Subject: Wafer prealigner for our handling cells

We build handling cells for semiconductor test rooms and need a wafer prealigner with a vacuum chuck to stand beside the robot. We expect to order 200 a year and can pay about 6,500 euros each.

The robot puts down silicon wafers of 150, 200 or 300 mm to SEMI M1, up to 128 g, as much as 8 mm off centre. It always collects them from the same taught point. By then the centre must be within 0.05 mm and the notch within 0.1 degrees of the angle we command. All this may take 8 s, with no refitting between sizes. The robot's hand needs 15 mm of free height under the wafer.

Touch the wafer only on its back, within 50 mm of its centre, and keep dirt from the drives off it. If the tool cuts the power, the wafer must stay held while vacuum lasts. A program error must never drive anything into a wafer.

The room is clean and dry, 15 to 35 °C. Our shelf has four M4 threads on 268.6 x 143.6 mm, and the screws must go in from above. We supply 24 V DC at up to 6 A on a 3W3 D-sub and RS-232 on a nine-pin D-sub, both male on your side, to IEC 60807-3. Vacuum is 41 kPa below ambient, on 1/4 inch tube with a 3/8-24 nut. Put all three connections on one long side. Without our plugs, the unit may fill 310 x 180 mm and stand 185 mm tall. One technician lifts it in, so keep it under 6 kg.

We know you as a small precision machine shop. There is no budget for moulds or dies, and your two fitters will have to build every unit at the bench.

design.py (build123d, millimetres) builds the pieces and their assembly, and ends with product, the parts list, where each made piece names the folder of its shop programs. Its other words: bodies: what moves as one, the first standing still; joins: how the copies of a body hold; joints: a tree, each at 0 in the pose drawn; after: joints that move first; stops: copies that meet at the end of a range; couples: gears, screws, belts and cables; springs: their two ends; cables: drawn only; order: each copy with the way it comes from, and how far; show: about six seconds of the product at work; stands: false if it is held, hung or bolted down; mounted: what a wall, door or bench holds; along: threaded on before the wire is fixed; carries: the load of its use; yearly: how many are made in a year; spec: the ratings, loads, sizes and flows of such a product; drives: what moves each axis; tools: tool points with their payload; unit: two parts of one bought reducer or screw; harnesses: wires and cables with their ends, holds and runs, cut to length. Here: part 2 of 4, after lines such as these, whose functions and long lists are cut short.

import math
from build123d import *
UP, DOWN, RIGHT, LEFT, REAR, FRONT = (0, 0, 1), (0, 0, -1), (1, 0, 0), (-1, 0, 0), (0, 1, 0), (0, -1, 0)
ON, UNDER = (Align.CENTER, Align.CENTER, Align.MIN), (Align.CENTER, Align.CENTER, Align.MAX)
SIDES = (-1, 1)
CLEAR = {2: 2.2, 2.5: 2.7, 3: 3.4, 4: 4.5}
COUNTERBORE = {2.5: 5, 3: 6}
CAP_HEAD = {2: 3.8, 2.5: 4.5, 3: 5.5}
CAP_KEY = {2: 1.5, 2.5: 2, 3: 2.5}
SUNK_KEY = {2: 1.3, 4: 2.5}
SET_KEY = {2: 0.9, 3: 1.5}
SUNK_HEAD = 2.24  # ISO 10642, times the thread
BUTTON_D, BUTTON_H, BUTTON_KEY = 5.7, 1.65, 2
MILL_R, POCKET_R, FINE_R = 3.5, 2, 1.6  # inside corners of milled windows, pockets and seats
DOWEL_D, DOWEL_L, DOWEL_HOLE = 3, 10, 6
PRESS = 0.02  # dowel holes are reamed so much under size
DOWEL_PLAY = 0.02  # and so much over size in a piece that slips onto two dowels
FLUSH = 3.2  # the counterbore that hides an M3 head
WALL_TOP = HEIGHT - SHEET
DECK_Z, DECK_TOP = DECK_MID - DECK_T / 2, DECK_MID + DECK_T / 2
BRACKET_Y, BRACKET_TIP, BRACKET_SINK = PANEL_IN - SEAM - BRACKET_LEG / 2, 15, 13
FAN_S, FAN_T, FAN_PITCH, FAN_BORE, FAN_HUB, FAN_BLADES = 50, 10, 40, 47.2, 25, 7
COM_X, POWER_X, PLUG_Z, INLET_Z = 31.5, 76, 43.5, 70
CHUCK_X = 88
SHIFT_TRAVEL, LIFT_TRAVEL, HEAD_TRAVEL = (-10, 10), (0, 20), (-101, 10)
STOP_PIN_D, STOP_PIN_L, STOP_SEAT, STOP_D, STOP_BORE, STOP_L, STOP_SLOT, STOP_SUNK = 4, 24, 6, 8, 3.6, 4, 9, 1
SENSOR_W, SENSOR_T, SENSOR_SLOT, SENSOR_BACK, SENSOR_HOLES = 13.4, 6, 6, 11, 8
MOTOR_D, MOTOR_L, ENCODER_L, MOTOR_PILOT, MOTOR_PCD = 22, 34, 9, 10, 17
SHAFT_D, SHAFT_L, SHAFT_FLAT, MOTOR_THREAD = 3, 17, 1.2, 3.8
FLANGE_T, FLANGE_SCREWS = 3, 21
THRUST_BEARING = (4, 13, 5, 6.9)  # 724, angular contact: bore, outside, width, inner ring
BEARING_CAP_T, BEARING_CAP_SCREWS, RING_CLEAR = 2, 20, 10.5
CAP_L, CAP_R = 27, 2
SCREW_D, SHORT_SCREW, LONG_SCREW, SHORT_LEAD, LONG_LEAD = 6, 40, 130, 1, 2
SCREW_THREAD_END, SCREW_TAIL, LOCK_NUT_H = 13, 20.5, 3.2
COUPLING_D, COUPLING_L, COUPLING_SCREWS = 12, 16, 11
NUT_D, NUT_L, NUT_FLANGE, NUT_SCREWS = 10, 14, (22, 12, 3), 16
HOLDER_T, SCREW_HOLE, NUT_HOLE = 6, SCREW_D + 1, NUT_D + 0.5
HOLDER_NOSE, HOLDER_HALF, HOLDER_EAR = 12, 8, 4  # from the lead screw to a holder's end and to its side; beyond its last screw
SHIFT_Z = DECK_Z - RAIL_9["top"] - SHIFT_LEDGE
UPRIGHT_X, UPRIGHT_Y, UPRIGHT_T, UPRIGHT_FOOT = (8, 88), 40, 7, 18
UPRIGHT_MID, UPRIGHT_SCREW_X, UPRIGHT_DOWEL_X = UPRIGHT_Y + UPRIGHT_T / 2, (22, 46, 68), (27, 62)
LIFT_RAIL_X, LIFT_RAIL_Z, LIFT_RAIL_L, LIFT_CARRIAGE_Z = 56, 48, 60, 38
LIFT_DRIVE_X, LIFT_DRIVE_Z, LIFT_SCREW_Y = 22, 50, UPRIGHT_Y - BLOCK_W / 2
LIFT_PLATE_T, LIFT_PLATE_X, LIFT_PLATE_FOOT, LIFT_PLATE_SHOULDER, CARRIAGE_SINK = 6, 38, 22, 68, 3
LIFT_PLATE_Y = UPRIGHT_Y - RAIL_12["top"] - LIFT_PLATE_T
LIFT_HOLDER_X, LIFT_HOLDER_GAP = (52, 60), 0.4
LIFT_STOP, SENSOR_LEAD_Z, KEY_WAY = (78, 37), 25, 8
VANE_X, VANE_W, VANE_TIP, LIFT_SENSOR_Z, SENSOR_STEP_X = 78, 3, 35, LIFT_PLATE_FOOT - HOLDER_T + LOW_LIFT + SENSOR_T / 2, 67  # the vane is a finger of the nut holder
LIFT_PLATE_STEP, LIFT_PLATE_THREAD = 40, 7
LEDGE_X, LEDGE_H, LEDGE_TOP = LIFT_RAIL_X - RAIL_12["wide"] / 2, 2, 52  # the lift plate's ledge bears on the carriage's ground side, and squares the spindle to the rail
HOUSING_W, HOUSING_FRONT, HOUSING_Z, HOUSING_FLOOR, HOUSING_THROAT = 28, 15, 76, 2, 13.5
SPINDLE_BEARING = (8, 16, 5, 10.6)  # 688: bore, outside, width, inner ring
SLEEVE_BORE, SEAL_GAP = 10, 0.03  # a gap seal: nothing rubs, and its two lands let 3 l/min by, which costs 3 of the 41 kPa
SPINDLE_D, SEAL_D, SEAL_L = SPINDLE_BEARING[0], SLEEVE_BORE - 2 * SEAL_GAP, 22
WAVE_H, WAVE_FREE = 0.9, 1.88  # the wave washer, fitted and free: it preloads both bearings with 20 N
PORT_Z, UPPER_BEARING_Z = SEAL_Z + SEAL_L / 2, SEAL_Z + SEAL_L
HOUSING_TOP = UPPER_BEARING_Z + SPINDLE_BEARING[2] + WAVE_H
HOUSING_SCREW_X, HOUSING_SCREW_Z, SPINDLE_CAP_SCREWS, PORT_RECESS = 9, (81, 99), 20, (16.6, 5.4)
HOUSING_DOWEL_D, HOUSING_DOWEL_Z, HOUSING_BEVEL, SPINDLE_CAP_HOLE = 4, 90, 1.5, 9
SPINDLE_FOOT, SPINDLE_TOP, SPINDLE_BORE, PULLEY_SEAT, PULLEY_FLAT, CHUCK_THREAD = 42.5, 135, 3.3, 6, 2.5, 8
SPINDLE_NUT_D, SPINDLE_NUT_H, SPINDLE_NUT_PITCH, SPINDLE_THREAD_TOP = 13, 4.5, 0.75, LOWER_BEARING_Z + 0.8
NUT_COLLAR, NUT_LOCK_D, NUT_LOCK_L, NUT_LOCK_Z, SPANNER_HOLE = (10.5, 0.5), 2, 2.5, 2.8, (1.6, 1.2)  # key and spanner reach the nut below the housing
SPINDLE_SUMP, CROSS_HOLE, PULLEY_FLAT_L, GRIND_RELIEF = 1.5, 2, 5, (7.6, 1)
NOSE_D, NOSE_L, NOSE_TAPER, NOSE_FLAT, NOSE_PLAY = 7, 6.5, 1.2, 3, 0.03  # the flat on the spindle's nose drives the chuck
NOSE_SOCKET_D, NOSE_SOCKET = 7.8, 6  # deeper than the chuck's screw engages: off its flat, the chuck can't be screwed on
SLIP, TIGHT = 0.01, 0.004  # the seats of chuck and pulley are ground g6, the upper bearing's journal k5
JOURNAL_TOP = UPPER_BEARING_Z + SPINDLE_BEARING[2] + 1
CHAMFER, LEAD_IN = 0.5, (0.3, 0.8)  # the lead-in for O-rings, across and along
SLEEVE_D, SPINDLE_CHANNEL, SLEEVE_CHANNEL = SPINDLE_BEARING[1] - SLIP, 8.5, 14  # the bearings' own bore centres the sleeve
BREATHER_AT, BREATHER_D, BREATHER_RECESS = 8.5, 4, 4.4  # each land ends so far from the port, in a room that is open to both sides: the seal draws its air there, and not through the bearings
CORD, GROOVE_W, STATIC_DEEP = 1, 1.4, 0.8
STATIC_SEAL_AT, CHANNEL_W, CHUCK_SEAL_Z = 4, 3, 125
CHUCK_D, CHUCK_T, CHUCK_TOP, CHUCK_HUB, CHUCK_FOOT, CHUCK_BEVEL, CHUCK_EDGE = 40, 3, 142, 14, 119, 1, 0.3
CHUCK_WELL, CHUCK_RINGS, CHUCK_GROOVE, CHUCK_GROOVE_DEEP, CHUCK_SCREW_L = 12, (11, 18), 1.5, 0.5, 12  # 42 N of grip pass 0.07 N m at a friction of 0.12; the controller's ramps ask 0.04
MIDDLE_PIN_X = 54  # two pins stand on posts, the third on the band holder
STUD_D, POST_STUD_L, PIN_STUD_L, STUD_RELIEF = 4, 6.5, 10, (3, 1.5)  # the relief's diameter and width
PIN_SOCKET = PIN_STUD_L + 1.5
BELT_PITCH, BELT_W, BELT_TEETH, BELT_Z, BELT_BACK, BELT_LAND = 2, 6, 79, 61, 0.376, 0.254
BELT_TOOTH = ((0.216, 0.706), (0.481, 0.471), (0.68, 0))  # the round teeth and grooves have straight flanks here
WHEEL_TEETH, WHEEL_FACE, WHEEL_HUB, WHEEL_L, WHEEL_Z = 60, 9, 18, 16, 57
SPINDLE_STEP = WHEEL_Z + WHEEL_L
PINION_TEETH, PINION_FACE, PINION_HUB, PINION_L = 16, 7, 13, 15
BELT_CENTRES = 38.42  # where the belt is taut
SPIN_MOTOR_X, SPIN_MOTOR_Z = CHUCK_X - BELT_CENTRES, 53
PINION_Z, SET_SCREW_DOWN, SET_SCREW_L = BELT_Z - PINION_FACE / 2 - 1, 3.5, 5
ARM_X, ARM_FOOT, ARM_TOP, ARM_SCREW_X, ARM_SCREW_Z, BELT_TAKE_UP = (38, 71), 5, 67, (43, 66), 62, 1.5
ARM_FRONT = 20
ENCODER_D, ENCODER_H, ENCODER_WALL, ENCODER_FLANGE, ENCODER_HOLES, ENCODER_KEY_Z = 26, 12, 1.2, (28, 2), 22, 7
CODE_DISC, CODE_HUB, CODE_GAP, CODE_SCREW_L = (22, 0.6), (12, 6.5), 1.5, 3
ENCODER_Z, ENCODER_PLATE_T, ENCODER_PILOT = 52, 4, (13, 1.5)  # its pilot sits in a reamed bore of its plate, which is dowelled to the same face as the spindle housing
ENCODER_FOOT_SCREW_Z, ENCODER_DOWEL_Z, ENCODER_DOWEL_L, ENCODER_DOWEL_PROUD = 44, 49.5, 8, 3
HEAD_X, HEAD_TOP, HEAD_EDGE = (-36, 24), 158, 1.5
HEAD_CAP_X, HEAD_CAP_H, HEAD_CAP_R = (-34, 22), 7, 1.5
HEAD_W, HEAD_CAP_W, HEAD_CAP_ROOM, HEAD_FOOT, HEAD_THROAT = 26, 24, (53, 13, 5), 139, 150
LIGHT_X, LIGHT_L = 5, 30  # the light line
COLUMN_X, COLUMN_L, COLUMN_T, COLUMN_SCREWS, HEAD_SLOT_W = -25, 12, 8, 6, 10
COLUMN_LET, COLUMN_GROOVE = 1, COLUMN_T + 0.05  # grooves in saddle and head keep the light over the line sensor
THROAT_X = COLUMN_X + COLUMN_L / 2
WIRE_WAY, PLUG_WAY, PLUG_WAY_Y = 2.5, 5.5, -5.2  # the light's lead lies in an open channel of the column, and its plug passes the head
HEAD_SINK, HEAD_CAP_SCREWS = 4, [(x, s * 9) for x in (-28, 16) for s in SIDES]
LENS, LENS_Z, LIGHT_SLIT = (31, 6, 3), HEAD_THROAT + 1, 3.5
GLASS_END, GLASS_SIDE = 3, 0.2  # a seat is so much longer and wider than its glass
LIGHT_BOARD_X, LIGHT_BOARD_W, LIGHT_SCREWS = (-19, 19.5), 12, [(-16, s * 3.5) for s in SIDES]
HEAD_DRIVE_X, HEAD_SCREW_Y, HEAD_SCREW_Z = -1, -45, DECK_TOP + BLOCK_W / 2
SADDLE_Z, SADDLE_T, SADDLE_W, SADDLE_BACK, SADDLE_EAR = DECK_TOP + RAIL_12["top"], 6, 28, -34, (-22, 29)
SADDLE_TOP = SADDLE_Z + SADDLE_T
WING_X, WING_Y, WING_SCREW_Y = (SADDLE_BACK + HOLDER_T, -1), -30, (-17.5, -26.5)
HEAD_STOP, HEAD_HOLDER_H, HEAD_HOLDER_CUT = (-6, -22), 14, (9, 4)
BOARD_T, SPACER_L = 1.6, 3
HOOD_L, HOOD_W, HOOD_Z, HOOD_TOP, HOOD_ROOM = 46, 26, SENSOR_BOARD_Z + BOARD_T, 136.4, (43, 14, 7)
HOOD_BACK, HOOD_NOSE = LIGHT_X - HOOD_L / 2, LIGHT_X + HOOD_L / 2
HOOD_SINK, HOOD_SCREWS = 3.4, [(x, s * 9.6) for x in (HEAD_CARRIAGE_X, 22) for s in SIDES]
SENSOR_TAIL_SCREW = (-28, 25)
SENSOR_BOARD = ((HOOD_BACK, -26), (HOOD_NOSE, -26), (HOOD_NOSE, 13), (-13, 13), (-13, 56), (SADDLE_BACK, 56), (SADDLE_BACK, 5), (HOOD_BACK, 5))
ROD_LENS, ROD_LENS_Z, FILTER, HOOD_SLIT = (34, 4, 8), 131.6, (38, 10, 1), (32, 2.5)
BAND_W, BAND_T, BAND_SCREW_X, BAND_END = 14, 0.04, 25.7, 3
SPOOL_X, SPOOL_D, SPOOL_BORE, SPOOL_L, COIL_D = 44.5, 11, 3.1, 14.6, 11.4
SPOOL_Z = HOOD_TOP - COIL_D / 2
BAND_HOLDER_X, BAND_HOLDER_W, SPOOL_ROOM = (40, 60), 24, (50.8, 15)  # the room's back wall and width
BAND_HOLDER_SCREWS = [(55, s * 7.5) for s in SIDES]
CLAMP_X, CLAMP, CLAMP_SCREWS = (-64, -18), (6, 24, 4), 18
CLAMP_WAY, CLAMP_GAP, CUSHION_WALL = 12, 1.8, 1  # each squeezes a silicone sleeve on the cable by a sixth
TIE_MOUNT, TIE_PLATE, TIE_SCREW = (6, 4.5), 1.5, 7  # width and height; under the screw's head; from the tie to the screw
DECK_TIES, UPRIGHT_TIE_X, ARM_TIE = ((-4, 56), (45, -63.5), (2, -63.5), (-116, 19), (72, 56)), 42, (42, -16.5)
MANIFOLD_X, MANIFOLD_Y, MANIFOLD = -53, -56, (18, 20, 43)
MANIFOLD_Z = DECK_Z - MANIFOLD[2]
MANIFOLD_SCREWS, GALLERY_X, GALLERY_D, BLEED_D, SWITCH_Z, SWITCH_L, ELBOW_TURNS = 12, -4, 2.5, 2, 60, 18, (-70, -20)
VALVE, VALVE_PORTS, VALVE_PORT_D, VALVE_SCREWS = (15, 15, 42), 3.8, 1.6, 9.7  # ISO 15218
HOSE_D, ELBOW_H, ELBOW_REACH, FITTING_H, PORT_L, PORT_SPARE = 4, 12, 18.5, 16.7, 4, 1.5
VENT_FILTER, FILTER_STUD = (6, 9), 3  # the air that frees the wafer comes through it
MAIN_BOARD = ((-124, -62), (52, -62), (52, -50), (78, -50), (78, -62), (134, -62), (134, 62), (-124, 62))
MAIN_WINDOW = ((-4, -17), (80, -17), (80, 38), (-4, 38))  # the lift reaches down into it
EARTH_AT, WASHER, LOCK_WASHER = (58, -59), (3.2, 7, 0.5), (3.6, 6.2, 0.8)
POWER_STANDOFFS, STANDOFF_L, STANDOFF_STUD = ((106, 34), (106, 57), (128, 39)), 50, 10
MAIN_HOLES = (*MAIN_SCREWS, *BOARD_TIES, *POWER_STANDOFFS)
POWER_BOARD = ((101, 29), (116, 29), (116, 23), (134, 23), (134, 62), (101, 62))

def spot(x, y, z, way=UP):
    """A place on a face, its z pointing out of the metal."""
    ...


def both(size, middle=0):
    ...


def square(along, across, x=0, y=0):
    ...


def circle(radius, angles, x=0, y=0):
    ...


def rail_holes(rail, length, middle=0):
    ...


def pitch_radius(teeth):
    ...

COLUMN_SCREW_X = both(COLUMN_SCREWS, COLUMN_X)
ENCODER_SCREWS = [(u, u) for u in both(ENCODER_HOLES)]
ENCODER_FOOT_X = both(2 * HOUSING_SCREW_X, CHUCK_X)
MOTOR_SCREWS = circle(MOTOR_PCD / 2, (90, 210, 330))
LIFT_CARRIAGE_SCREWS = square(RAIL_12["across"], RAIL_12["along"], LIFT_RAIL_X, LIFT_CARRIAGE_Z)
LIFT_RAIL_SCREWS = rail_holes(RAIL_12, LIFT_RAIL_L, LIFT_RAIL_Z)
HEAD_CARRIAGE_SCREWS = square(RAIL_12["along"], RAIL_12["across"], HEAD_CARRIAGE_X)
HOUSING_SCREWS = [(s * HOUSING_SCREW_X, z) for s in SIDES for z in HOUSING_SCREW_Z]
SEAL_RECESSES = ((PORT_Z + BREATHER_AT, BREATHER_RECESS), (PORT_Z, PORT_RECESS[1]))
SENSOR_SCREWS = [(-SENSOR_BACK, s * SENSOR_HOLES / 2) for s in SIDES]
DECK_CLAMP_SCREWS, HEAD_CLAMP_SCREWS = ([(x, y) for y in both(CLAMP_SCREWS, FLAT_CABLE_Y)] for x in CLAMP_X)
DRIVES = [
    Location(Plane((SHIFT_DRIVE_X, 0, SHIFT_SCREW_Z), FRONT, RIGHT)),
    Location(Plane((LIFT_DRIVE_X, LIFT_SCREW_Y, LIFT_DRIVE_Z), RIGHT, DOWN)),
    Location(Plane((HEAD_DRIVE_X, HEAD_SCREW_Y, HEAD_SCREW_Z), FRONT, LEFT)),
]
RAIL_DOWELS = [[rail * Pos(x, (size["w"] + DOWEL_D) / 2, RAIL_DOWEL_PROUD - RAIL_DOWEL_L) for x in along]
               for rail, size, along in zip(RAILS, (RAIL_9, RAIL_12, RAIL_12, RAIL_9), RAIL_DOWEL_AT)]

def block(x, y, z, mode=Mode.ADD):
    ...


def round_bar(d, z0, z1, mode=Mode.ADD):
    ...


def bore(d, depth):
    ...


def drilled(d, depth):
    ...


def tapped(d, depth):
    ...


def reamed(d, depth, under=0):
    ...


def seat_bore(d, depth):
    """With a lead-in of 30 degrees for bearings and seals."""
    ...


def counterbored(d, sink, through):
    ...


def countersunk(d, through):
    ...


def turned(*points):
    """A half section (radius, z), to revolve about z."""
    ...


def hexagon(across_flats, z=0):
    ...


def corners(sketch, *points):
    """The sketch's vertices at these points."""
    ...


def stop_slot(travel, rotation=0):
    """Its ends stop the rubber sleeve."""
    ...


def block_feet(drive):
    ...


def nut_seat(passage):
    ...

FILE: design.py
def make_upright():
    """The rail's face lies on y = 0."""
    left, right = UPRIGHT_X
    with BuildPart() as upright:
        with BuildSketch(Plane.XZ) as side:  # the home sensor hangs in the step
            Polygon((left, UPRIGHT_FOOT), (SENSOR_STEP_X, UPRIGHT_FOOT), (SENSOR_STEP_X, LIFT_SENSOR_Z), (right, LIFT_SENSOR_Z), (right, SHIFT_Z), (left, SHIFT_Z), align=None)
            fillet(corners(side, (SENSOR_STEP_X, LIFT_SENSOR_Z)), MILL_R)
            with Locations((LIFT_STOP[0], LIFT_STOP[1] + sum(LIFT_TRAVEL) / 2)):
                stop_slot(LIFT_TRAVEL, 90)
            with Locations(*[(x, ARM_SCREW_Z) for x in ARM_SCREW_X]):  # to reach the screws that tension the belt
                Circle(KEY_WAY / 2, mode=Mode.SUBTRACT)
        extrude(amount=-UPRIGHT_T)
        with Locations(Plane.XZ):
            with Locations(*[(LIFT_RAIL_X, z) for z in LIFT_RAIL_SCREWS], *[(p.X, p.Z) for p in block_feet(DRIVES[1])], (UPRIGHT_TIE_X + TIE_SCREW, SENSOR_LEAD_Z)):
                bore(3, UPRIGHT_T)
            with Locations(*[(p.position.X, p.position.Z) for p in RAIL_DOWELS[1]]):
                bore(DOWEL_D - PRESS, UPRIGHT_T)
        with Locations(*[(x, UPRIGHT_T / 2, SHIFT_Z) for x in UPRIGHT_SCREW_X]):
            tapped(3, 9)
        with Locations(*[(x, UPRIGHT_T / 2, SHIFT_Z) for x in UPRIGHT_DOWEL_X]):
            reamed(DOWEL_D, DOWEL_HOLE, PRESS)
        with Locations(*[spot(x, UPRIGHT_T / 2, LIFT_SENSOR_Z, DOWN) for x in both(SENSOR_HOLES, VANE_X)]):
            tapped(2.5, 5)
    return upright.part


def make_lift_plate():
    """The spindle housing's face lies on y = 0."""
    (left, right), step = both(HOUSING_W, CHUCK_X), (CHUCK_X, LIFT_PLATE_STEP)
    with BuildPart() as plate:
        with BuildSketch(Plane.XZ) as side:
            Polygon((LIFT_PLATE_X, LIFT_PLATE_FOOT), (left, LIFT_PLATE_FOOT), step, (right, LIFT_PLATE_STEP), (right, HOUSING_TOP), (left, HOUSING_TOP),
                    (left, LIFT_PLATE_SHOULDER), (LIFT_PLATE_X, LIFT_PLATE_SHOULDER), align=None)
            fillet(corners(side, (left, LIFT_PLATE_SHOULDER), step), MILL_R)
            with Locations(*[(x, ARM_SCREW_Z) for x in ARM_SCREW_X]):
                SlotCenterToCenter(BELT_TAKE_UP, CLEAR[3], mode=Mode.SUBTRACT)
        extrude(amount=-LIFT_PLATE_T)
        block((LIFT_PLATE_X, LEDGE_X), (LIFT_PLATE_T, LIFT_PLATE_T + LEDGE_H), (LIFT_PLATE_FOOT, LEDGE_TOP))
        with Locations(Plane.XZ):
            with Locations(*LIFT_CARRIAGE_SCREWS):
                counterbored(3, CARRIAGE_SINK, LIFT_PLATE_T)
            with Locations(LIFT_STOP):
                bore(STOP_PIN_D - PRESS, LIFT_PLATE_T)
            with Locations(*[(CHUCK_X + s * HOUSING_SCREW_X, HOUSING_DOWEL_Z) for s in SIDES]):
                bore(HOUSING_DOWEL_D - PRESS, LIFT_PLATE_T)
            with Locations(*[(x, ENCODER_DOWEL_Z) for x in ENCODER_FOOT_X]):
                bore(DOWEL_D - PRESS, LIFT_PLATE_T)
            with Locations(*[(x, ENCODER_FOOT_SCREW_Z) for x in ENCODER_FOOT_X]):
                bore(3, LIFT_PLATE_T)
        with Locations(*[spot(CHUCK_X + x, LIFT_PLATE_T, z, REAR) for x, z in HOUSING_SCREWS]):
            counterbored(3, CARRIAGE_SINK, LIFT_PLATE_T)
        with Locations(*[spot(x, LIFT_PLATE_T / 2, LIFT_PLATE_FOOT, DOWN) for x in LIFT_HOLDER_X]):
            tapped(3, LIFT_PLATE_THREAD)
    return plate.part


def make_lift_nut_holder():
    """The origin lies on the lead screw, in the underside."""
    screws_y = LIFT_PLATE_Y + LIFT_PLATE_T / 2 - LIFT_SCREW_Y
    (vane, end), tip, neck = both(VANE_W, VANE_X - LIFT_DRIVE_X), VANE_TIP - LIFT_SCREW_Y, screws_y + LIFT_PLATE_T / 2 - LIFT_HOLDER_GAP
    with BuildPart() as holder:
        with BuildSketch() as plan:
            Polygon((-HOLDER_NOSE, -HOLDER_HALF), (end, -HOLDER_HALF), (end, tip), (vane, tip), (vane, neck), (HOLDER_NOSE, neck), (HOLDER_NOSE, HOLDER_HALF), (-HOLDER_NOSE, HOLDER_HALF), align=None)
            fillet(corners(plan, (HOLDER_NOSE, neck), (vane, neck)), MILL_R)
        extrude(amount=HOLDER_T)
        with Locations((0, 0, HOLDER_T)):
            nut_seat(NUT_HOLE)
            with Locations(*[(x - LIFT_DRIVE_X, screws_y) for x in LIFT_HOLDER_X]):
                bore(CLEAR[3], HOLDER_T)
    return holder.part


def make_motor_arm():
    """The origin is the middle of the spin motor's face."""
    span = [x - SPIN_MOTOR_X for x in ARM_X]
    with BuildPart() as arm:
        block(span, (-ARM_FRONT, LIFT_PLATE_Y), (0, FLANGE_T))
        block(span, (LIFT_PLATE_Y - ARM_FOOT, LIFT_PLATE_Y), (0, ARM_TOP - SPIN_MOTOR_Z))
        with Locations(Location((0, 0, FLANGE_T), (0, 0, -90))):
            bore(MOTOR_PILOT, FLANGE_T)
            with Locations(*MOTOR_SCREWS):
                countersunk(2, FLANGE_T)
        with Locations(*[spot(x - SPIN_MOTOR_X, LIFT_PLATE_Y, ARM_SCREW_Z - SPIN_MOTOR_Z, REAR) for x in ARM_SCREW_X]):
            bore(3, ARM_FOOT)
        with Locations((ARM_TIE[0] + TIE_SCREW - SPIN_MOTOR_X, ARM_TIE[1], FLANGE_T)):
            bore(3, FLANGE_T)
    return arm.part


def make_encoder_plate():
    """The origin lies on the spindle, in the encoder's face. Its foot is dowelled to the lift plate, so that it finds its place again after a belt change."""
    side = ENCODER_FLANGE[0]
    with BuildPart() as plate:
        block(both(side), (-side / 2, LIFT_PLATE_Y), (0, ENCODER_PLATE_T))
        block(both(side), (LIFT_PLATE_Y - ENCODER_PLATE_T, LIFT_PLATE_Y), (LIFT_PLATE_STEP - ENCODER_Z, 0))
        with Locations(spot(0, 0, 0, DOWN)):
            bore(ENCODER_PILOT[0], ENCODER_PLATE_T)
            with Locations(*ENCODER_SCREWS):
                bore(2.5, ENCODER_PLATE_T)
        for d, z in ((DOWEL_D + DOWEL_PLAY, ENCODER_DOWEL_Z), (CLEAR[3], ENCODER_FOOT_SCREW_Z)):
            with Locations(*[spot(x - CHUCK_X, LIFT_PLATE_Y, z - ENCODER_Z, REAR) for x in ENCODER_FOOT_X]):
                bore(d, ENCODER_PLATE_T)
    return plate.part


# Spindle and chuck


def make_spindle_housing():
    tall, port = HOUSING_TOP - HOUSING_Z, PORT_Z - HOUSING_Z
    with BuildPart() as housing:
        block(both(HOUSING_W), (-HOUSING_FRONT, LIFT_PLATE_Y), (0, tall))
        chamfer(housing.edges().filter_by(Axis.Z).group_by(Axis.Y)[0], HOUSING_BEVEL)
        with Locations((0, 0, tall)):
            seat_bore(SPINDLE_BEARING[1], tall - HOUSING_FLOOR)
            bore(HOUSING_THROAT, tall)
            with Locations(*square(SPINDLE_CAP_SCREWS, SPINDLE_CAP_SCREWS)):
                tapped(2.5, 5)
        with Locations(spot(0, -HOUSING_FRONT, port, FRONT)):  # M5 vacuum port
            bore(5, HOUSING_FRONT)
        with Locations(*[spot(HOUSING_W / 2, 0, port + s * BREATHER_AT, RIGHT) for s in SIDES]):
            bore(BREATHER_D, HOUSING_W)
        with Locations(spot(0, -HOUSING_FRONT, port - BREATHER_AT, FRONT)):  # for the screw that holds the seal sleeve
            bore(3, HOUSING_FRONT)
            bore(COUNTERBORE[3], CARRIAGE_SINK)
        for z, width in SEAL_RECESSES:  # they keep the edges of port and upper breather off the seals as these pass, and lead them back into the bore
            round_bar(PORT_RECESS[0], *both(width, z - HOUSING_Z), Mode.SUBTRACT)
            with Locations((0, 0, z - HOUSING_Z - width / 2)):
                seat_bore(SPINDLE_BEARING[1], CORD)
        with Locations(*[spot(x, LIFT_PLATE_Y, z - HOUSING_Z, REAR) for x, z in HOUSING_SCREWS]):
            tapped(3, 8)
        with Locations(*[spot(s * HOUSING_SCREW_X, LIFT_PLATE_Y, HOUSING_DOWEL_Z - HOUSING_Z, REAR) for s in SIDES]):
            reamed(HOUSING_DOWEL_D, DOWEL_HOLE, -DOWEL_PLAY)
    return housing.part


def make_spindle_cap():
    with BuildPart() as cap:
        with BuildSketch():
            RectangleRounded(CAP_L, CAP_L, CAP_R)
            Circle(SPINDLE_CAP_HOLE / 2, mode=Mode.SUBTRACT)
            with Locations(*square(SPINDLE_CAP_SCREWS, SPINDLE_CAP_SCREWS)):
                Circle(CLEAR[2.5] / 2, mode=Mode.SUBTRACT)
        extrude(amount=BEARING_CAP_T)
    return cap.part


def groove(inner, outer, middle, width):
    low, high = both(width, middle)
    revolve(turned((inner / 2, low), (outer / 2, low), (outer / 2, high), (inner / 2, high)), Axis.Z, mode=Mode.SUBTRACT)


def make_spindle():
    """The origin lies at the vacuum port."""
    foot, top, step, seal = SPINDLE_FOOT - PORT_Z, SPINDLE_TOP - PORT_Z, SPINDLE_STEP - PORT_Z, SEAL_L / 2
    seat, journal, track, neck, nose = (PULLEY_SEAT - SLIP) / 2, SPINDLE_D / 2, SEAL_D / 2, (SPINDLE_D - SLIP) / 2, NOSE_D / 2
    (across, along), parting, pressed, channel = LEAD_IN, JOURNAL_TOP - PORT_Z, (SPINDLE_D + TIGHT) / 2, CHANNEL_W / 2
    land = [(SPINDLE_CHANNEL / 2, channel), (track - across, channel), (track, channel + along), (track, seal - along), (track - across, seal)]  # a land of the gap seal, led in at both ends
    with BuildPart() as spindle:
        revolve(turned((0, foot), (seat - CHAMFER, foot), (seat, foot + CHAMFER), (seat, step), (journal - CHAMFER, step), (journal, step + CHAMFER), (journal, -seal), *[(r, -z) for r, z in land[::-1]],
                       *land, (pressed, seal), (pressed, parting), (neck, parting), (neck, top - NOSE_L - NOSE_TAPER), (nose, top - NOSE_L), (nose, top), (0, top)), Axis.Z)
        for z in (*both(SEAL_L + GRIND_RELIEF[1]), parting):
            groove(GRIND_RELIEF[0], SEAL_D, z, GRIND_RELIEF[1])
        groove(SPINDLE_D - 2 * STATIC_DEEP, SPINDLE_D, CHUCK_SEAL_Z - PORT_Z, GROOVE_W)
        with Locations((0, 0, top)):
            drilled(SPINDLE_BORE, top + SPINDLE_SUMP)
            bore(4, CHUCK_THREAD)
        with Locations(spot(0, -track, 0, FRONT)):
            bore(CROSS_HOLE, SEAL_D)
        for z in (step - SET_SCREW_DOWN, ENCODER_Z - ENCODER_KEY_Z - PORT_Z):  # flats for the set screws of pulley and code wheel
            block((PULLEY_FLAT, seat), both(PULLEY_SEAT), both(PULLEY_FLAT_L, z), Mode.SUBTRACT)
        block((NOSE_FLAT - NOSE_PLAY, nose), both(NOSE_D), (top - NOSE_L, top), Mode.SUBTRACT)
    return spindle.part


def make_spindle_nut():
    """Its collar, on z = 0, bears on the lower bearing's inner ring. A set screw locks it."""
    inner, outer, (collar, tall) = SPINDLE_D / 2, SPINDLE_NUT_D / 2, NUT_COLLAR
    with BuildPart() as nut:
        revolve(turned((inner, 0), (collar / 2, 0), (collar / 2, tall), (outer, tall), (outer, SPINDLE_NUT_H), (inner, SPINDLE_NUT_H)), Axis.Z)
        with Locations(spot(outer, 0, NUT_LOCK_Z, RIGHT)):
            bore(NUT_LOCK_D, outer)
        with Locations(*[spot(0, s * outer, NUT_LOCK_Z, (0, s, 0)) for s in SIDES]):  # for a pin spanner
            drilled(*SPANNER_HOLE)
    return nut.part


def make_seal_sleeve():
    """The origin lies at the vacuum port. Its skirt stands on the lower bearing's outer ring, and its top ends well short of the upper bearing."""
    foot, top, inner, outer, clear = -SEAL_L / 2, BREATHER_AT, SLEEVE_BORE / 2, SLEEVE_D / 2, HOUSING_THROAT / 2
    with BuildPart() as sleeve:
        revolve(turned((inner, -top), (clear, -top), (clear, foot), (outer - LEAD_IN[0], foot), (outer, foot + LEAD_IN[1]), (outer, top), (inner, top)), Axis.Z)
        groove(SLEEVE_CHANNEL, SPINDLE_BEARING[1], 0, CHANNEL_W)
        for s in SIDES:
            groove(SPINDLE_BEARING[1] - 2 * STATIC_DEEP, SPINDLE_BEARING[1], s * STATIC_SEAL_AT, GROOVE_W)
        with Locations(spot(0, -outer, 0, FRONT)):
            bore(GALLERY_D, 2 * outer)
        with Locations(spot(0, -outer, -top, FRONT), spot(outer, 0, -top, RIGHT)):  # a screw's tip stands in one hole without pressing, and two others then face the breathers
            bore(CLEAR[3], 2 * outer)
    return sleeve.part


def make_chuck():
    """The wafer lies on z = 0."""
    foot, seat = CHUCK_FOOT - CHUCK_TOP, SPINDLE_TOP - NOSE_SOCKET - CHUCK_TOP
    with BuildPart() as chuck:
        revolve(turned((0, seat), (SPINDLE_D / 2, seat), (SPINDLE_D / 2, foot + LEAD_IN[1]), (SPINDLE_D / 2 + LEAD_IN[0], foot), (CHUCK_HUB / 2, foot), (CHUCK_HUB / 2, -CHUCK_T),
                       (CHUCK_D / 2 - CHUCK_BEVEL, -CHUCK_T), (CHUCK_D / 2, CHUCK_BEVEL - CHUCK_T), (CHUCK_D / 2, -CHUCK_EDGE), (CHUCK_D / 2 - CHUCK_EDGE, 0), (0, 0)), Axis.Z)
        with BuildSketch(Plane.XY.offset(seat)) as socket:  # for the spindle's nose
            Circle(NOSE_SOCKET_D / 2)
            with Locations((NOSE_FLAT + SPINDLE_D / 2, 0)):
                Rectangle(SPINDLE_D, SPINDLE_D, mode=Mode.SUBTRACT)
            fillet(socket.vertices().group_by(Axis.X)[-1], FINE_R)
        extrude(amount=NOSE_SOCKET, mode=Mode.SUBTRACT)
        with BuildSketch():  # vacuum grooves
            for radius in CHUCK_RINGS[::-1]:
                Circle(radius + CHUCK_GROOVE / 2)
                Circle(radius - CHUCK_GROOVE / 2, mode=Mode.SUBTRACT)
            Circle(CHUCK_WELL / 2)
            for turn in (0, 90):
                Rectangle(2 * CHUCK_RINGS[-1], CHUCK_GROOVE, rotation=turn)
        extrude(amount=-CHUCK_GROOVE_DEEP, mode=Mode.SUBTRACT)
        with Locations((0, 0, -CHUCK_GROOVE_DEEP)):
            countersunk(4, -seat)
    return chuck.part


def make_manifold():
    half, inlet = MANIFOLD[0] / 2, INLET_Z - MANIFOLD_Z
    with BuildPart() as manifold:
        Box(*MANIFOLD, align=ON)
        with Locations(*[(0, y, MANIFOLD[2]) for y in both(MANIFOLD_SCREWS)]):
            tapped(3, 7)
        with Locations(spot(half, 0, inlet, RIGHT)):  # from the inlet
            tapped(5, PORT_L + PORT_SPARE)
        with Locations(spot(GALLERY_X, 0, 0, DOWN)):  # to the chuck
            tapped(5, PORT_L + PORT_SPARE)
            drilled(GALLERY_D, inlet - VALVE_PORTS + VALVE_PORT_D / 2)
        with Locations(spot(GALLERY_X, MANIFOLD[1] / 2, SWITCH_Z - MANIFOLD_Z, REAR)):  # vacuum switch
            tapped(5, PORT_L + PORT_SPARE)
            bore(BLEED_D, MANIFOLD[1] / 2)
        with Locations(spot(GALLERY_X, MANIFOLD[1] / 2, inlet + VALVE_PORTS, REAR)):  # vent
            tapped(3, FILTER_STUD + PORT_SPARE)
            drilled(BLEED_D, MANIFOLD[1] / 2 + 1)
        with Locations(spot(-half, 0, inlet, LEFT)):  # valve pad, ISO 15218
            bore(VALVE_PORT_D, half + 3)
            with Locations(*[(0, s * VALVE_PORTS) for s in SIDES]):
                bore(VALVE_PORT_D, half + GALLERY_X)
            with Locations(*[(y, 0) for y in both(VALVE_SCREWS)]):
                tapped(3, 6)
    return manifold.part


# Sensor head


def make_saddle():
    side = SADDLE_W / 2
    with BuildPart() as saddle:
        with BuildSketch() as plan:
            Polygon((SADDLE_BACK, -COLUMN_T), (WING_X[0], -COLUMN_T), (WING_X[0], WING_Y), (WING_X[1], WING_Y), (WING_X[1], -side), (HOOD_NOSE, -side), (HOOD_NOSE, side),
                    (SADDLE_EAR[0], side), SADDLE_EAR, (SADDLE_BACK, SADDLE_EAR[1]), align=None)
            fillet(corners(plan, (WING_X[0], -COLUMN_T), (WING_X[1], -side), (SADDLE_EAR[0], side)), MILL_R)
        extrude(amount=SADDLE_T)
        block((SADDLE_BACK, HOOD_NOSE), both(COLUMN_GROOVE), (SADDLE_T - COLUMN_LET, SADDLE_T), Mode.SUBTRACT)
        with Locations((0, 0, SADDLE_T)):
            with Locations(*HEAD_CARRIAGE_SCREWS):
                counterbored(3, CARRIAGE_SINK, SADDLE_T)
            with Locations(*HOOD_SCREWS, SENSOR_TAIL_SCREW):
                bore(2.5, SADDLE_T)
            with Locations(HEAD_STOP):
                bore(STOP_PIN_D - PRESS, SADDLE_T)
        with Locations(*[spot(x, 0, 0, DOWN) for x in COLUMN_SCREW_X]):
            counterbored(2.5, CARRIAGE_SINK, SADDLE_T)
        with Locations(*[spot(WING_X[0], y, SADDLE_T / 2, LEFT) for y in WING_SCREW_Y]):
            tapped(3, 7)
    return saddle.part


def make_head_nut_holder():
    """The origin lies on the lead screw, in the face that meets the saddle."""
    end, half, (start, deep) = WING_SCREW_Y[0] + HOLDER_EAR - HEAD_SCREW_Y, HEAD_HOLDER_H / 2, HEAD_HOLDER_CUT
    knee = start + deep, deep - half
    with BuildPart() as holder:
        with BuildSketch(Plane.YZ) as side:  # cut away over the home sensor
            Polygon((-HOLDER_NOSE, -half), (start, -half), knee, (end, deep - half), (end, half), (-HOLDER_NOSE, half), align=None)
            fillet(corners(side, knee), 2 * MILL_R)
        extrude(amount=-HOLDER_T)
        with Locations(spot(-HOLDER_T, 0, 0, LEFT)):
            nut_seat(SCREW_HOLE)
        with Locations(*[spot(-HOLDER_T, y - HEAD_SCREW_Y, SADDLE_Z + SADDLE_T / 2 - HEAD_SCREW_Z, LEFT) for y in WING_SCREW_Y]):
            counterbored(3, FLUSH, HOLDER_T)
    return holder.part


def make_column():
    tall = HEAD_FOOT - SADDLE_TOP + 2 * COLUMN_LET
    with BuildPart() as column:
        Box(COLUMN_L, COLUMN_T, tall, align=ON)
        block(both(WIRE_WAY), (-COLUMN_T / 2, WIRE_WAY - COLUMN_T / 2), (0, tall), Mode.SUBTRACT)  # channel for the light's wires
        with Locations(*[spot(x, 0, z, way) for x in both(COLUMN_SCREWS) for z, way in ((0, DOWN), (tall, UP))]):
            tapped(2.5, 7)
    return column.part


def glass_seat(size):
    RectangleRounded(size[0] + GLASS_END, size[1] + GLASS_SIDE, FINE_R)

def make_head():
    """Its top lies on z = 0."""
    foot, throat = HEAD_FOOT - HEAD_TOP, HEAD_THROAT - HEAD_TOP
    with BuildPart() as head:
        with BuildSketch(Plane.XZ) as side:
            Polygon((HEAD_X[0], foot), (THROAT_X, foot), (THROAT_X, throat), (HEAD_X[1], throat), (HEAD_X[1], 0), (HEAD_X[0], 0), align=None)
            fillet(corners(side, *[(x, 0) for x in HEAD_X]), HEAD_EDGE)
        extrude(amount=HEAD_W / 2, both=True)
        block((HEAD_X[0], THROAT_X), both(COLUMN_GROOVE), (foot, foot + COLUMN_LET), Mode.SUBTRACT)
        with BuildSketch():  # lens pocket
            with Locations((LIGHT_X, 0)):
                glass_seat(LENS)
        extrude(amount=LENS_Z - HEAD_TOP, mode=Mode.SUBTRACT)
        with BuildSketch():  # light slit
            with Locations((LIGHT_X, 0)):
                SlotOverall(LIGHT_L, LIGHT_SLIT)
        extrude(amount=throat, mode=Mode.SUBTRACT)
        with Locations((COLUMN_X, PLUG_WAY_Y)):
            bore(PLUG_WAY, -foot)
        with Locations(*[(x, 0) for x in COLUMN_SCREW_X]):
            counterbored(2.5, HEAD_SINK, -foot)
        with Locations(*HEAD_CAP_SCREWS[:2]):
            tapped(2, 6)
        with Locations(*HEAD_CAP_SCREWS[2:], *LIGHT_SCREWS):
            bore(2, -throat)
    return head.part


def make_head_cap():
    with BuildPart() as cap:
        with BuildSketch():
            with Locations((sum(HEAD_CAP_X) / 2, 0)):
                RectangleRounded(HEAD_CAP_X[1] - HEAD_CAP_X[0], HEAD_CAP_W, HEAD_CAP_R)
        extrude(amount=HEAD_CAP_H)
        with BuildSketch():  # room for the light board
            with Locations((sum(HEAD_CAP_X) / 2, 0)):
                RectangleRounded(*HEAD_CAP_ROOM[:2], POCKET_R)
        extrude(amount=HEAD_CAP_ROOM[2], mode=Mode.SUBTRACT)
        with Locations(*[(x, y, HEAD_CAP_H) for x, y in HEAD_CAP_SCREWS]):
            countersunk(2, HEAD_CAP_H)
    return cap.part


def make_sensor_hood():
    tall = HOOD_TOP - HOOD_Z
    with BuildPart() as hood:
        Box(HOOD_L, HOOD_W, tall, align=ON)
        with BuildSketch():  # room for the line sensor and its filter
            RectangleRounded(*HOOD_ROOM[:2], POCKET_R)
        extrude(amount=HOOD_ROOM[2], mode=Mode.SUBTRACT)
        with BuildSketch(Plane.XY.offset(tall)):  # seat of the rod lens array
            glass_seat(ROD_LENS)
        extrude(amount=ROD_LENS_Z - HOOD_TOP, mode=Mode.SUBTRACT)
        with BuildSketch():
            SlotOverall(*HOOD_SLIT)
        extrude(amount=tall, mode=Mode.SUBTRACT)
        with Locations(*[(x - LIGHT_X, y, tall) for x, y in HOOD_SCREWS]):
            counterbored(2.5, HOOD_SINK, tall)
        with Locations((BAND_SCREW_X - LIGHT_X, 0, tall)):
            tapped(2, 4.6)
    return hood.part


def make_band_holder():
    """The band's spool turns between its cheeks, and the middle wafer pin stands on it."""
    tall = WALL_TOP - DECK_TOP
    with BuildPart() as holder:
        block(BAND_HOLDER_X, both(BAND_HOLDER_W), (0, tall))
        block((BAND_HOLDER_X[0], SPOOL_ROOM[0]), both(SPOOL_ROOM[1]), (0, tall), Mode.SUBTRACT)
        with Locations(spot(SPOOL_X, -BAND_HOLDER_W / 2, SPOOL_Z - DECK_TOP, FRONT)):
            bore(DOWEL_D - PRESS, BAND_HOLDER_W)
        with Locations((0, 0, tall)):
            with Locations((MIDDLE_PIN_X, 0)):
                tapped(STUD_D, PIN_SOCKET)
            with Locations(*BAND_HOLDER_SCREWS):
                counterbored(3, BRACKET_SINK, tall)
    return holder.part


def make_band_spool():
    with BuildPart() as spool:
        round_bar(SPOOL_D, *both(SPOOL_L))
        round_bar(SPOOL_BORE, *both(SPOOL_L), Mode.SUBTRACT)
    return spool.part


def make_cable_clamp():  # holds the head's flat cable
    with BuildPart() as clamp:
        Box(*CLAMP, align=ON)
        Box(CLAMP[0], CLAMP_WAY, CLAMP_GAP, align=ON, mode=Mode.SUBTRACT)
        with Locations(*[(0, y, CLAMP[2]) for y in both(CLAMP_SCREWS)]):
            bore(CLEAR[2.5], CLAMP[2])
    return clamp.part


# Circuit boards, bare


def board_plan(outline, holes, hole):
    with BuildSketch() as plan:
        Polygon(*outline, align=None)
        fillet(plan.vertices(), 1)
        with Locations(*holes):
            Circle(hole / 2, mode=Mode.SUBTRACT)
    return plan.sketch


def oblong(x, width):
    return (x[0], -width / 2), (x[1], -width / 2), (x[1], width / 2), (x[0], width / 2)


def make_main_board():
    with BuildPart() as board:
        extrude(board_plan(MAIN_BOARD, MAIN_HOLES, 3.2), amount=BOARD_T)
        with BuildSketch() as window:
            Polygon(*MAIN_WINDOW, align=None)
            fillet(window.vertices(), 2)
        extrude(amount=BOARD_T, mode=Mode.SUBTRACT)
    return board.part


def make_power_board():
    with BuildPart() as board:
        extrude(board_plan(POWER_BOARD, POWER_STANDOFFS, 3.2), amount=BOARD_T)
    return board.part


def make_sensor_board():
    with BuildPart() as board:
        extrude(board_plan(SENSOR_BOARD, (*HOOD_SCREWS, SENSOR_TAIL_SCREW, *HEAD_CLAMP_SCREWS), 2.7), amount=BOARD_T)
    return board.part


def make_light_board():
    with BuildPart() as board:
        extrude(board_plan(oblong(LIGHT_BOARD_X, LIGHT_BOARD_W), LIGHT_SCREWS, 2.2), amount=BOARD_T)
    return board.part


# Standard parts


def key_socket(across_flats, top, depth):
    extrude(hexagon(across_flats, top), amount=-depth, mode=Mode.SUBTRACT)


def shank(d, length):
    return (0, -length), (0.38 * d, -length), (d / 2, 0.12 * d - length)


def make_cap_screw(d, length):  # ISO 4762
    head = CAP_HEAD[d] / 2
    with BuildPart() as screw:
        revolve(turned(*shank(d, length), (d / 2, 0), (head, 0), (head, 0.9 * d), (head - 0.1 * d, d), (0, d)), Axis.Z)
        key_socket(CAP_KEY[d], d, 0.55 * d)
    return screw.part


def make_button_screw(length):  # ISO 7380, M3
    with BuildPart() as screw:
        with BuildSketch(Plane.XZ):
            with BuildLine():
                Polyline((1.3, BUTTON_H), (0, BUTTON_H), *shank(3, length), (1.5, 0), (BUTTON_D / 2, 0), (BUTTON_D / 2, 0.25))
                RadiusArc((BUTTON_D / 2, 0.25), (1.3, BUTTON_H), -3)
            make_face()
        revolve(axis=Axis.Z)
        key_socket(BUTTON_KEY, BUTTON_H, 1.1)
    return screw.part


def make_sunk_screw(d, length, vent=0):  # ISO 10642
    head = SUNK_HEAD * d / 2
    with BuildPart() as screw:
        revolve(turned(*shank(d, length), (d / 2, d / 2 - head), (head, 0), (0, 0)), Axis.Z)
        key_socket(SUNK_KEY[d], 0, 0.45 * d)
        if vent:
            bore(vent, length)
    return screw.part


def make_set_screw(d, length):  # ISO 4026
    with BuildPart() as screw:
        revolve(turned(*shank(d, length), (d / 2, 0), (0, 0)), Axis.Z)
        key_socket(SET_KEY[d], 0, 0.4 * length)
    return screw.part


def make_nut(d, across_flats, height):
    with BuildPart() as nut:
        extrude(hexagon(across_flats), amount=height)
        revolve(turned((d / 2, 0), (across_flats / 2 - 0.1, 0), (across_flats / 2 + 1, 0.6), (across_flats / 2 + 1, height - 0.6), (across_flats / 2 - 0.1, height), (d / 2, height)), Axis.Z, mode=Mode.INTERSECT)
    return nut.part


def make_insert_nut(d, across_flats, height, top):  # ISO 10511
    with BuildPart() as nut:
        add(make_nut(d, across_flats, height))
        revolve(turned((d / 2, height), (0.47 * across_flats, height), (0.4 * across_flats, top), (d / 2, top)), Axis.Z)
    return nut.part


def make_ring(inside, outside, height):
    with BuildPart() as ring:
        round_bar(outside, 0, height)
        round_bar(inside, 0, height, Mode.SUBTRACT)
    return ring.part


def make_lock_washer():  # DIN 127 B, pressed flat
    with BuildPart() as washer:
        add(make_ring(*LOCK_WASHER))
        with Locations(Location((LOCK_WASHER[1] / 2, 0, LOCK_WASHER[2] / 2), (30, 0, 0))):
            Box(LOCK_WASHER[1] / 2, 0.25, 4 * LOCK_WASHER[2], mode=Mode.SUBTRACT)
    return washer.part


def make_inner_ring(size):
    return make_ring(size[0], size[3], size[2])


def make_outer_ring(size):
    inside, outside, width, ring = size
    shield, race = ring / 2 + 0.05, (outside - ring + inside) / 2
    with BuildPart() as outer:
        revolve(turned((shield, 0.3), (race, 0.3), (race, 0), (outside / 2, 0), (outside / 2, width), (race, width), (race, width - 0.3), (shield, width - 0.3)), Axis.Z)
    return outer.part


def make_o_ring(inside):  # in the middle of its gland and still round
    with BuildPart() as ring:
        Torus((inside + CORD) / 2, CORD / 2)
    return ring.part


def make_wave_washer():  # as fitted
    sheet = 0.2
    wave = (WAVE_H - sheet) / 2
    rims = [Edge.make_spline([(*p, wave + wave * math.cos(math.radians(30 * k))) for k, p in enumerate(circle(d / 2, range(0, 360, 10)))], periodic=True) for d in (12.8, 15.6)]
    with BuildPart() as washer:
        extrude(Face.make_surface_from_curves(*rims), amount=sheet, dir=UP)
    return washer.part


def make_dowel(d, length):  # ISO 2338 and ISO 8734
    with BuildPart() as dowel:
        round_bar(d, 0, length)
        chamfer(dowel.edges().filter_by(GeomType.CIRCLE), 0.1 * d)
    return dowel.part


def make_standoff(d, across_flats, length, stud, depth):
    with BuildPart() as standoff:
        extrude(hexagon(across_flats), amount=length)
        revolve(turned(*shank(d, stud), (d / 2, 0), (0, 0)), Axis.Z)
        round_bar(d, length - depth, length, Mode.SUBTRACT)
    return standoff.part


# Bought units


def rail_section(size, play):
    w, h = size["w"] / 2 + play, size["h"]
    half = [(w, -play), (w, 0.45 * h), (w - 0.8, 0.58 * h), (w - 0.8, 0.68 * h), (w, 0.8 * h), (w, h + play)]
    with BuildSketch(Plane.YZ) as section:
        Polygon(*half, *[(-u, v) for u, v in half[::-1]], align=None)
    return section.sketch


def make_rail(size, length):
    with BuildPart() as rail:
        extrude(rail_section(size, 0), amount=length / 2, both=True)
        with Locations(*[(x, 0, size["h"]) for x in rail_holes(size, length)]):
            counterbored(3, size["sink"], size["h"])
    return rail.part


def make_carriage(size):
    with BuildPart() as carriage:
        block(both(0.65 * size["long"]), both(size["wide"]), (size["gap"], size["top"]))
        block(both(size["long"]), both(size["wide"] - 0.6), (size["gap"], size["top"] - 0.4))  # end caps with wipers
        extrude(rail_section(size, 0.05), amount=size["long"] / 2, both=True, mode=Mode.SUBTRACT)
        with Locations(*[(x, y, size["top"]) for x, y in square(size["along"], size["across"])]):
            bore(3, size["deep"])
    return carriage.part


def make_motor_case():
    with BuildPart() as case:
        round_bar(MOTOR_D, -MOTOR_L - ENCODER_L, 0)
        chamfer(case.edges().group_by(Axis.Z)[0], 0.8)
        groove(MOTOR_D - 1, MOTOR_D, -MOTOR_L, 0.6)
        round_bar(MOTOR_PILOT - 0.04, 0, 1)
        round_bar(SHAFT_D + 0.06, -MOTOR_L, 1, Mode.SUBTRACT)
        with Locations(*MOTOR_SCREWS):
            bore(2, MOTOR_THREAD)
        block((MOTOR_D / 2 - 2, MOTOR_D / 2 + 1.5), both(7), both(5, -MOTOR_L - ENCODER_L / 2))  # cable outlet
    return case.part


def make_motor_shaft():
    with BuildPart() as shaft:
        round_bar(SHAFT_D, 0.1 - MOTOR_L, SHAFT_L)
        block(both(SHAFT_D), (SHAFT_FLAT, SHAFT_D), (SHAFT_L - 8, SHAFT_L), Mode.SUBTRACT)
    return shaft.part


def make_lead_screw(length):
    journal, tail = THRUST_BEARING[0] / 2, SHAFT_D / 2
    with BuildPart() as screw:
        revolve(turned((0, -SCREW_TAIL), (tail, -SCREW_TAIL), (tail, -SCREW_THREAD_END), (journal, -SCREW_THREAD_END), (journal, 0), (SCREW_D / 2, 0), (SCREW_D / 2, length - 0.5), (SCREW_D / 2 - 0.5, length), (0, length)), Axis.Z)
        block(both(SHAFT_D), (SHAFT_FLAT, SHAFT_D), (-SCREW_TAIL, -SCREW_THREAD_END - 0.5), Mode.SUBTRACT)
    return screw.part


def make_lead_nut():
    with BuildPart() as nut:
        with BuildSketch():
            SlotOverall(*NUT_FLANGE[:2])
            with Locations(*[(x, 0) for x in both(NUT_SCREWS)]):
                Circle(CLEAR[2.5] / 2, mode=Mode.SUBTRACT)
        extrude(amount=NUT_FLANGE[2])
        round_bar(NUT_D, 0, NUT_L)
        groove(NUT_D - 1.5, NUT_D, NUT_L - 3, 2)  # its take-up spring lies here
        round_bar(SCREW_D, 0, NUT_L, Mode.SUBTRACT)
    return nut.part


def make_coupling():
    with BuildPart() as coupling:
        round_bar(COUPLING_D, *both(COUPLING_L))
        round_bar(SHAFT_D, *both(COUPLING_L), Mode.SUBTRACT)
        for z in (-2, 0, 2):
            groove(COUPLING_D - 4, COUPLING_D, z, 1)
        with Locations(*[spot(0, COUPLING_D / 2, z, REAR) for z in both(COUPLING_SCREWS)]):
            bore(3, COUPLING_D / 2 - 0.5)
    return coupling.part


BELT_LEAN = math.asin((pitch_radius(WHEEL_TEETH) - pitch_radius(PINION_TEETH)) / BELT_CENTRES)
BELT_RUN = BELT_CENTRES * math.cos(BELT_LEAN)


def belt_point(s, out):
    """The point s along the pitch line, clockwise from where it leaves the wheel, and so far outside it. The pinion lies on +x."""
    wheel, pinion, sin, cos = pitch_radius(WHEEL_TEETH), pitch_radius(PINION_TEETH), math.sin(BELT_LEAN), math.cos(BELT_LEAN)
    wrap = pinion * (math.pi - 2 * BELT_LEAN)
    if s < BELT_RUN:
        return (wheel + out) * sin + s * cos, (wheel + out) * cos - s * sin
    s -= BELT_RUN
    if s < wrap:
        return BELT_CENTRES + (pinion + out) * math.sin(BELT_LEAN + s / pinion), (pinion + out) * math.cos(BELT_LEAN + s / pinion)
    s -= wrap
    if s < BELT_RUN:
        return BELT_CENTRES + (pinion + out) * sin - s * cos, -(pinion + out) * cos - s * sin
    turn = BELT_LEAN - (s - BELT_RUN) / wheel
    return (wheel + out) * math.sin(turn), -(wheel + out) * math.cos(turn)


def make_belt():
    tooth = [(-u, deep) for u, deep in BELT_TOOTH[::-1]] + list(BELT_TOOTH)
    (x0, y0), (x1, y1) = belt_point(0, BELT_BACK), belt_point(BELT_RUN, BELT_BACK)
    with BuildPart() as belt:
        with BuildSketch():
            with BuildLine():
                ThreePointArc((x0, y0), (-pitch_radius(WHEEL_TEETH) - BELT_BACK, 0), (x0, -y0))
                Line((x0, -y0), (x1, -y1))
                ThreePointArc((x1, -y1), (BELT_CENTRES + pitch_radius(PINION_TEETH) + BELT_BACK, 0), (x1, y1))
                Line((x1, y1), (x0, y0))
            make_face()
            Polygon(*[belt_point((k + 0.5) * BELT_PITCH + u, -BELT_LAND - deep) for k in range(BELT_TEETH) for u, deep in tooth][::-1], align=None, mode=Mode.SUBTRACT)
        extrude(amount=BELT_W)
    return belt.part


def pulley_plan(teeth, start):
    radius = pitch_radius(teeth) - BELT_LAND
    with BuildSketch() as plan:
        Circle(radius)
        with PolarLocations(radius, teeth, start_angle=math.degrees(start)):
            Polygon((0.1, 0.75), (-0.5, 0.52), (-0.75, 0.25), (-0.75, -0.25), (-0.5, -0.52), (0.1, -0.75), align=None, mode=Mode.SUBTRACT)
    return plan.sketch


def make_spindle_pulley():
    with BuildPart() as pulley:
        extrude(pulley_plan(WHEEL_TEETH, math.pi / WHEEL_TEETH - BELT_LEAN), amount=WHEEL_FACE)
        round_bar(WHEEL_HUB, WHEEL_FACE, WHEEL_L)
        round_bar(PULLEY_SEAT, 0, WHEEL_L, Mode.SUBTRACT)
        with Locations(spot(WHEEL_HUB / 2, 0, WHEEL_L - SET_SCREW_DOWN, RIGHT)):
            bore(3, WHEEL_HUB / 2)
    return pulley.part


def make_motor_pulley():
    with BuildPart() as pulley:
        extrude(pulley_plan(PINION_TEETH, (BELT_RUN - BELT_PITCH / 2) / pitch_radius(PINION_TEETH) - BELT_LEAN), amount=PINION_FACE + 1)
        round_bar(PINION_HUB, 0, 1)
        round_bar(PINION_HUB, PINION_FACE + 1, PINION_L)
        round_bar(SHAFT_D, 0, PINION_L, Mode.SUBTRACT)
        with Locations(spot(PINION_HUB / 2, 0, PINION_L - SET_SCREW_DOWN, RIGHT)):
            bore(3, PINION_HUB / 2 - 0.5)
    return pulley.part


def make_encoder_case():
    """Its flange lies on z = 0."""
    side, flange = ENCODER_FLANGE
    with BuildPart() as case:
        with BuildSketch():
            RectangleRounded(side, side, 2)
            with Locations(*ENCODER_SCREWS):
                Circle(CLEAR[2.5] / 2, mode=Mode.SUBTRACT)
        extrude(amount=flange)
        round_bar(ENCODER_PILOT[0] - SLIP, -ENCODER_PILOT[1], 0)
        round_bar(ENCODER_D, flange, ENCODER_H)
        block((-side / 2, ENCODER_WALL - ENCODER_D / 2), both(7), both(5, ENCODER_KEY_Z))  # cable outlet
        round_bar(ENCODER_D - 2 * ENCODER_WALL, flange, ENCODER_H - ENCODER_WALL, Mode.SUBTRACT)
        round_bar(SPINDLE_D, -ENCODER_PILOT[1], flange, Mode.SUBTRACT)
        with Locations(spot(ENCODER_D / 2, 0, ENCODER_KEY_Z, RIGHT)):  # for the key of the set screw
            bore(4, 2 * ENCODER_WALL)
    return case.part


def make_code_wheel():
    start = ENCODER_FLANGE[1] + CODE_GAP
    with BuildPart() as wheel:
        for d, length in (CODE_DISC, CODE_HUB):
            round_bar(d, start, start + length)
        round_bar(PULLEY_SEAT, 0, ENCODER_H, Mode.SUBTRACT)
        with Locations(spot(CODE_HUB[0] / 2, 0, ENCODER_KEY_Z, RIGHT)):
            bore(3, CODE_HUB[0] / 2)
    return wheel.part


def make_slot_band():
    """What is drawn off the coil. The origin lies under its screw."""
    with BuildPart() as band:
        block((-BAND_END, SPOOL_X - BAND_SCREW_X), both(BAND_W), (0, BAND_T))
        round_bar(CLEAR[2], 0, BAND_T, Mode.SUBTRACT)
    return band.part


def make_home_sensor():
    """The beam crosses the origin; the fork opens toward +x."""
    with BuildPart() as sensor:
        block((-SENSOR_BACK - 3, 2), both(SENSOR_W), (0, SENSOR_T))
        block((-4.5, 2), both(SENSOR_SLOT), (0, SENSOR_T), Mode.SUBTRACT)
        with Locations(*[(x, y, SENSOR_T) for x, y in SENSOR_SCREWS]):
            bore(CLEAR[2.5], SENSOR_T)
    return sensor.part


def make_fan_frame():
    with BuildPart() as frame:
        with BuildSketch():
            RectangleRounded(FAN_S, FAN_S, 3.4)
            Circle(FAN_BORE / 2, mode=Mode.SUBTRACT)
            with Locations(*square(FAN_PITCH, FAN_PITCH)):
                Circle(CLEAR[3] / 2, mode=Mode.SUBTRACT)
        extrude(amount=FAN_T)
        with BuildSketch():
            Circle(FAN_HUB / 2)
            with PolarLocations(FAN_BORE / 4, 3, start_angle=270):
                Rectangle(FAN_BORE / 2 + 1, 3.5)
        extrude(amount=2)
        round_bar(6, 2, FAN_T - 2)  # bearing tube
    return frame.part


def make_fan_rotor():
    low, high = 2.4, FAN_T - 0.5
    with BuildPart() as rotor:
        round_bar(FAN_HUB, low, high)
        with PolarLocations((FAN_HUB + FAN_BORE) / 4 - 1.5, FAN_BLADES):
            with Locations(Location((0, 0, (low + high) / 2), (42, 0, 0))):
                Box((FAN_BORE - FAN_HUB) / 2 + 0.6, 8, 0.7)
        round_bar(6.1, low, FAN_T - 1.95, Mode.SUBTRACT)
    return rotor.part
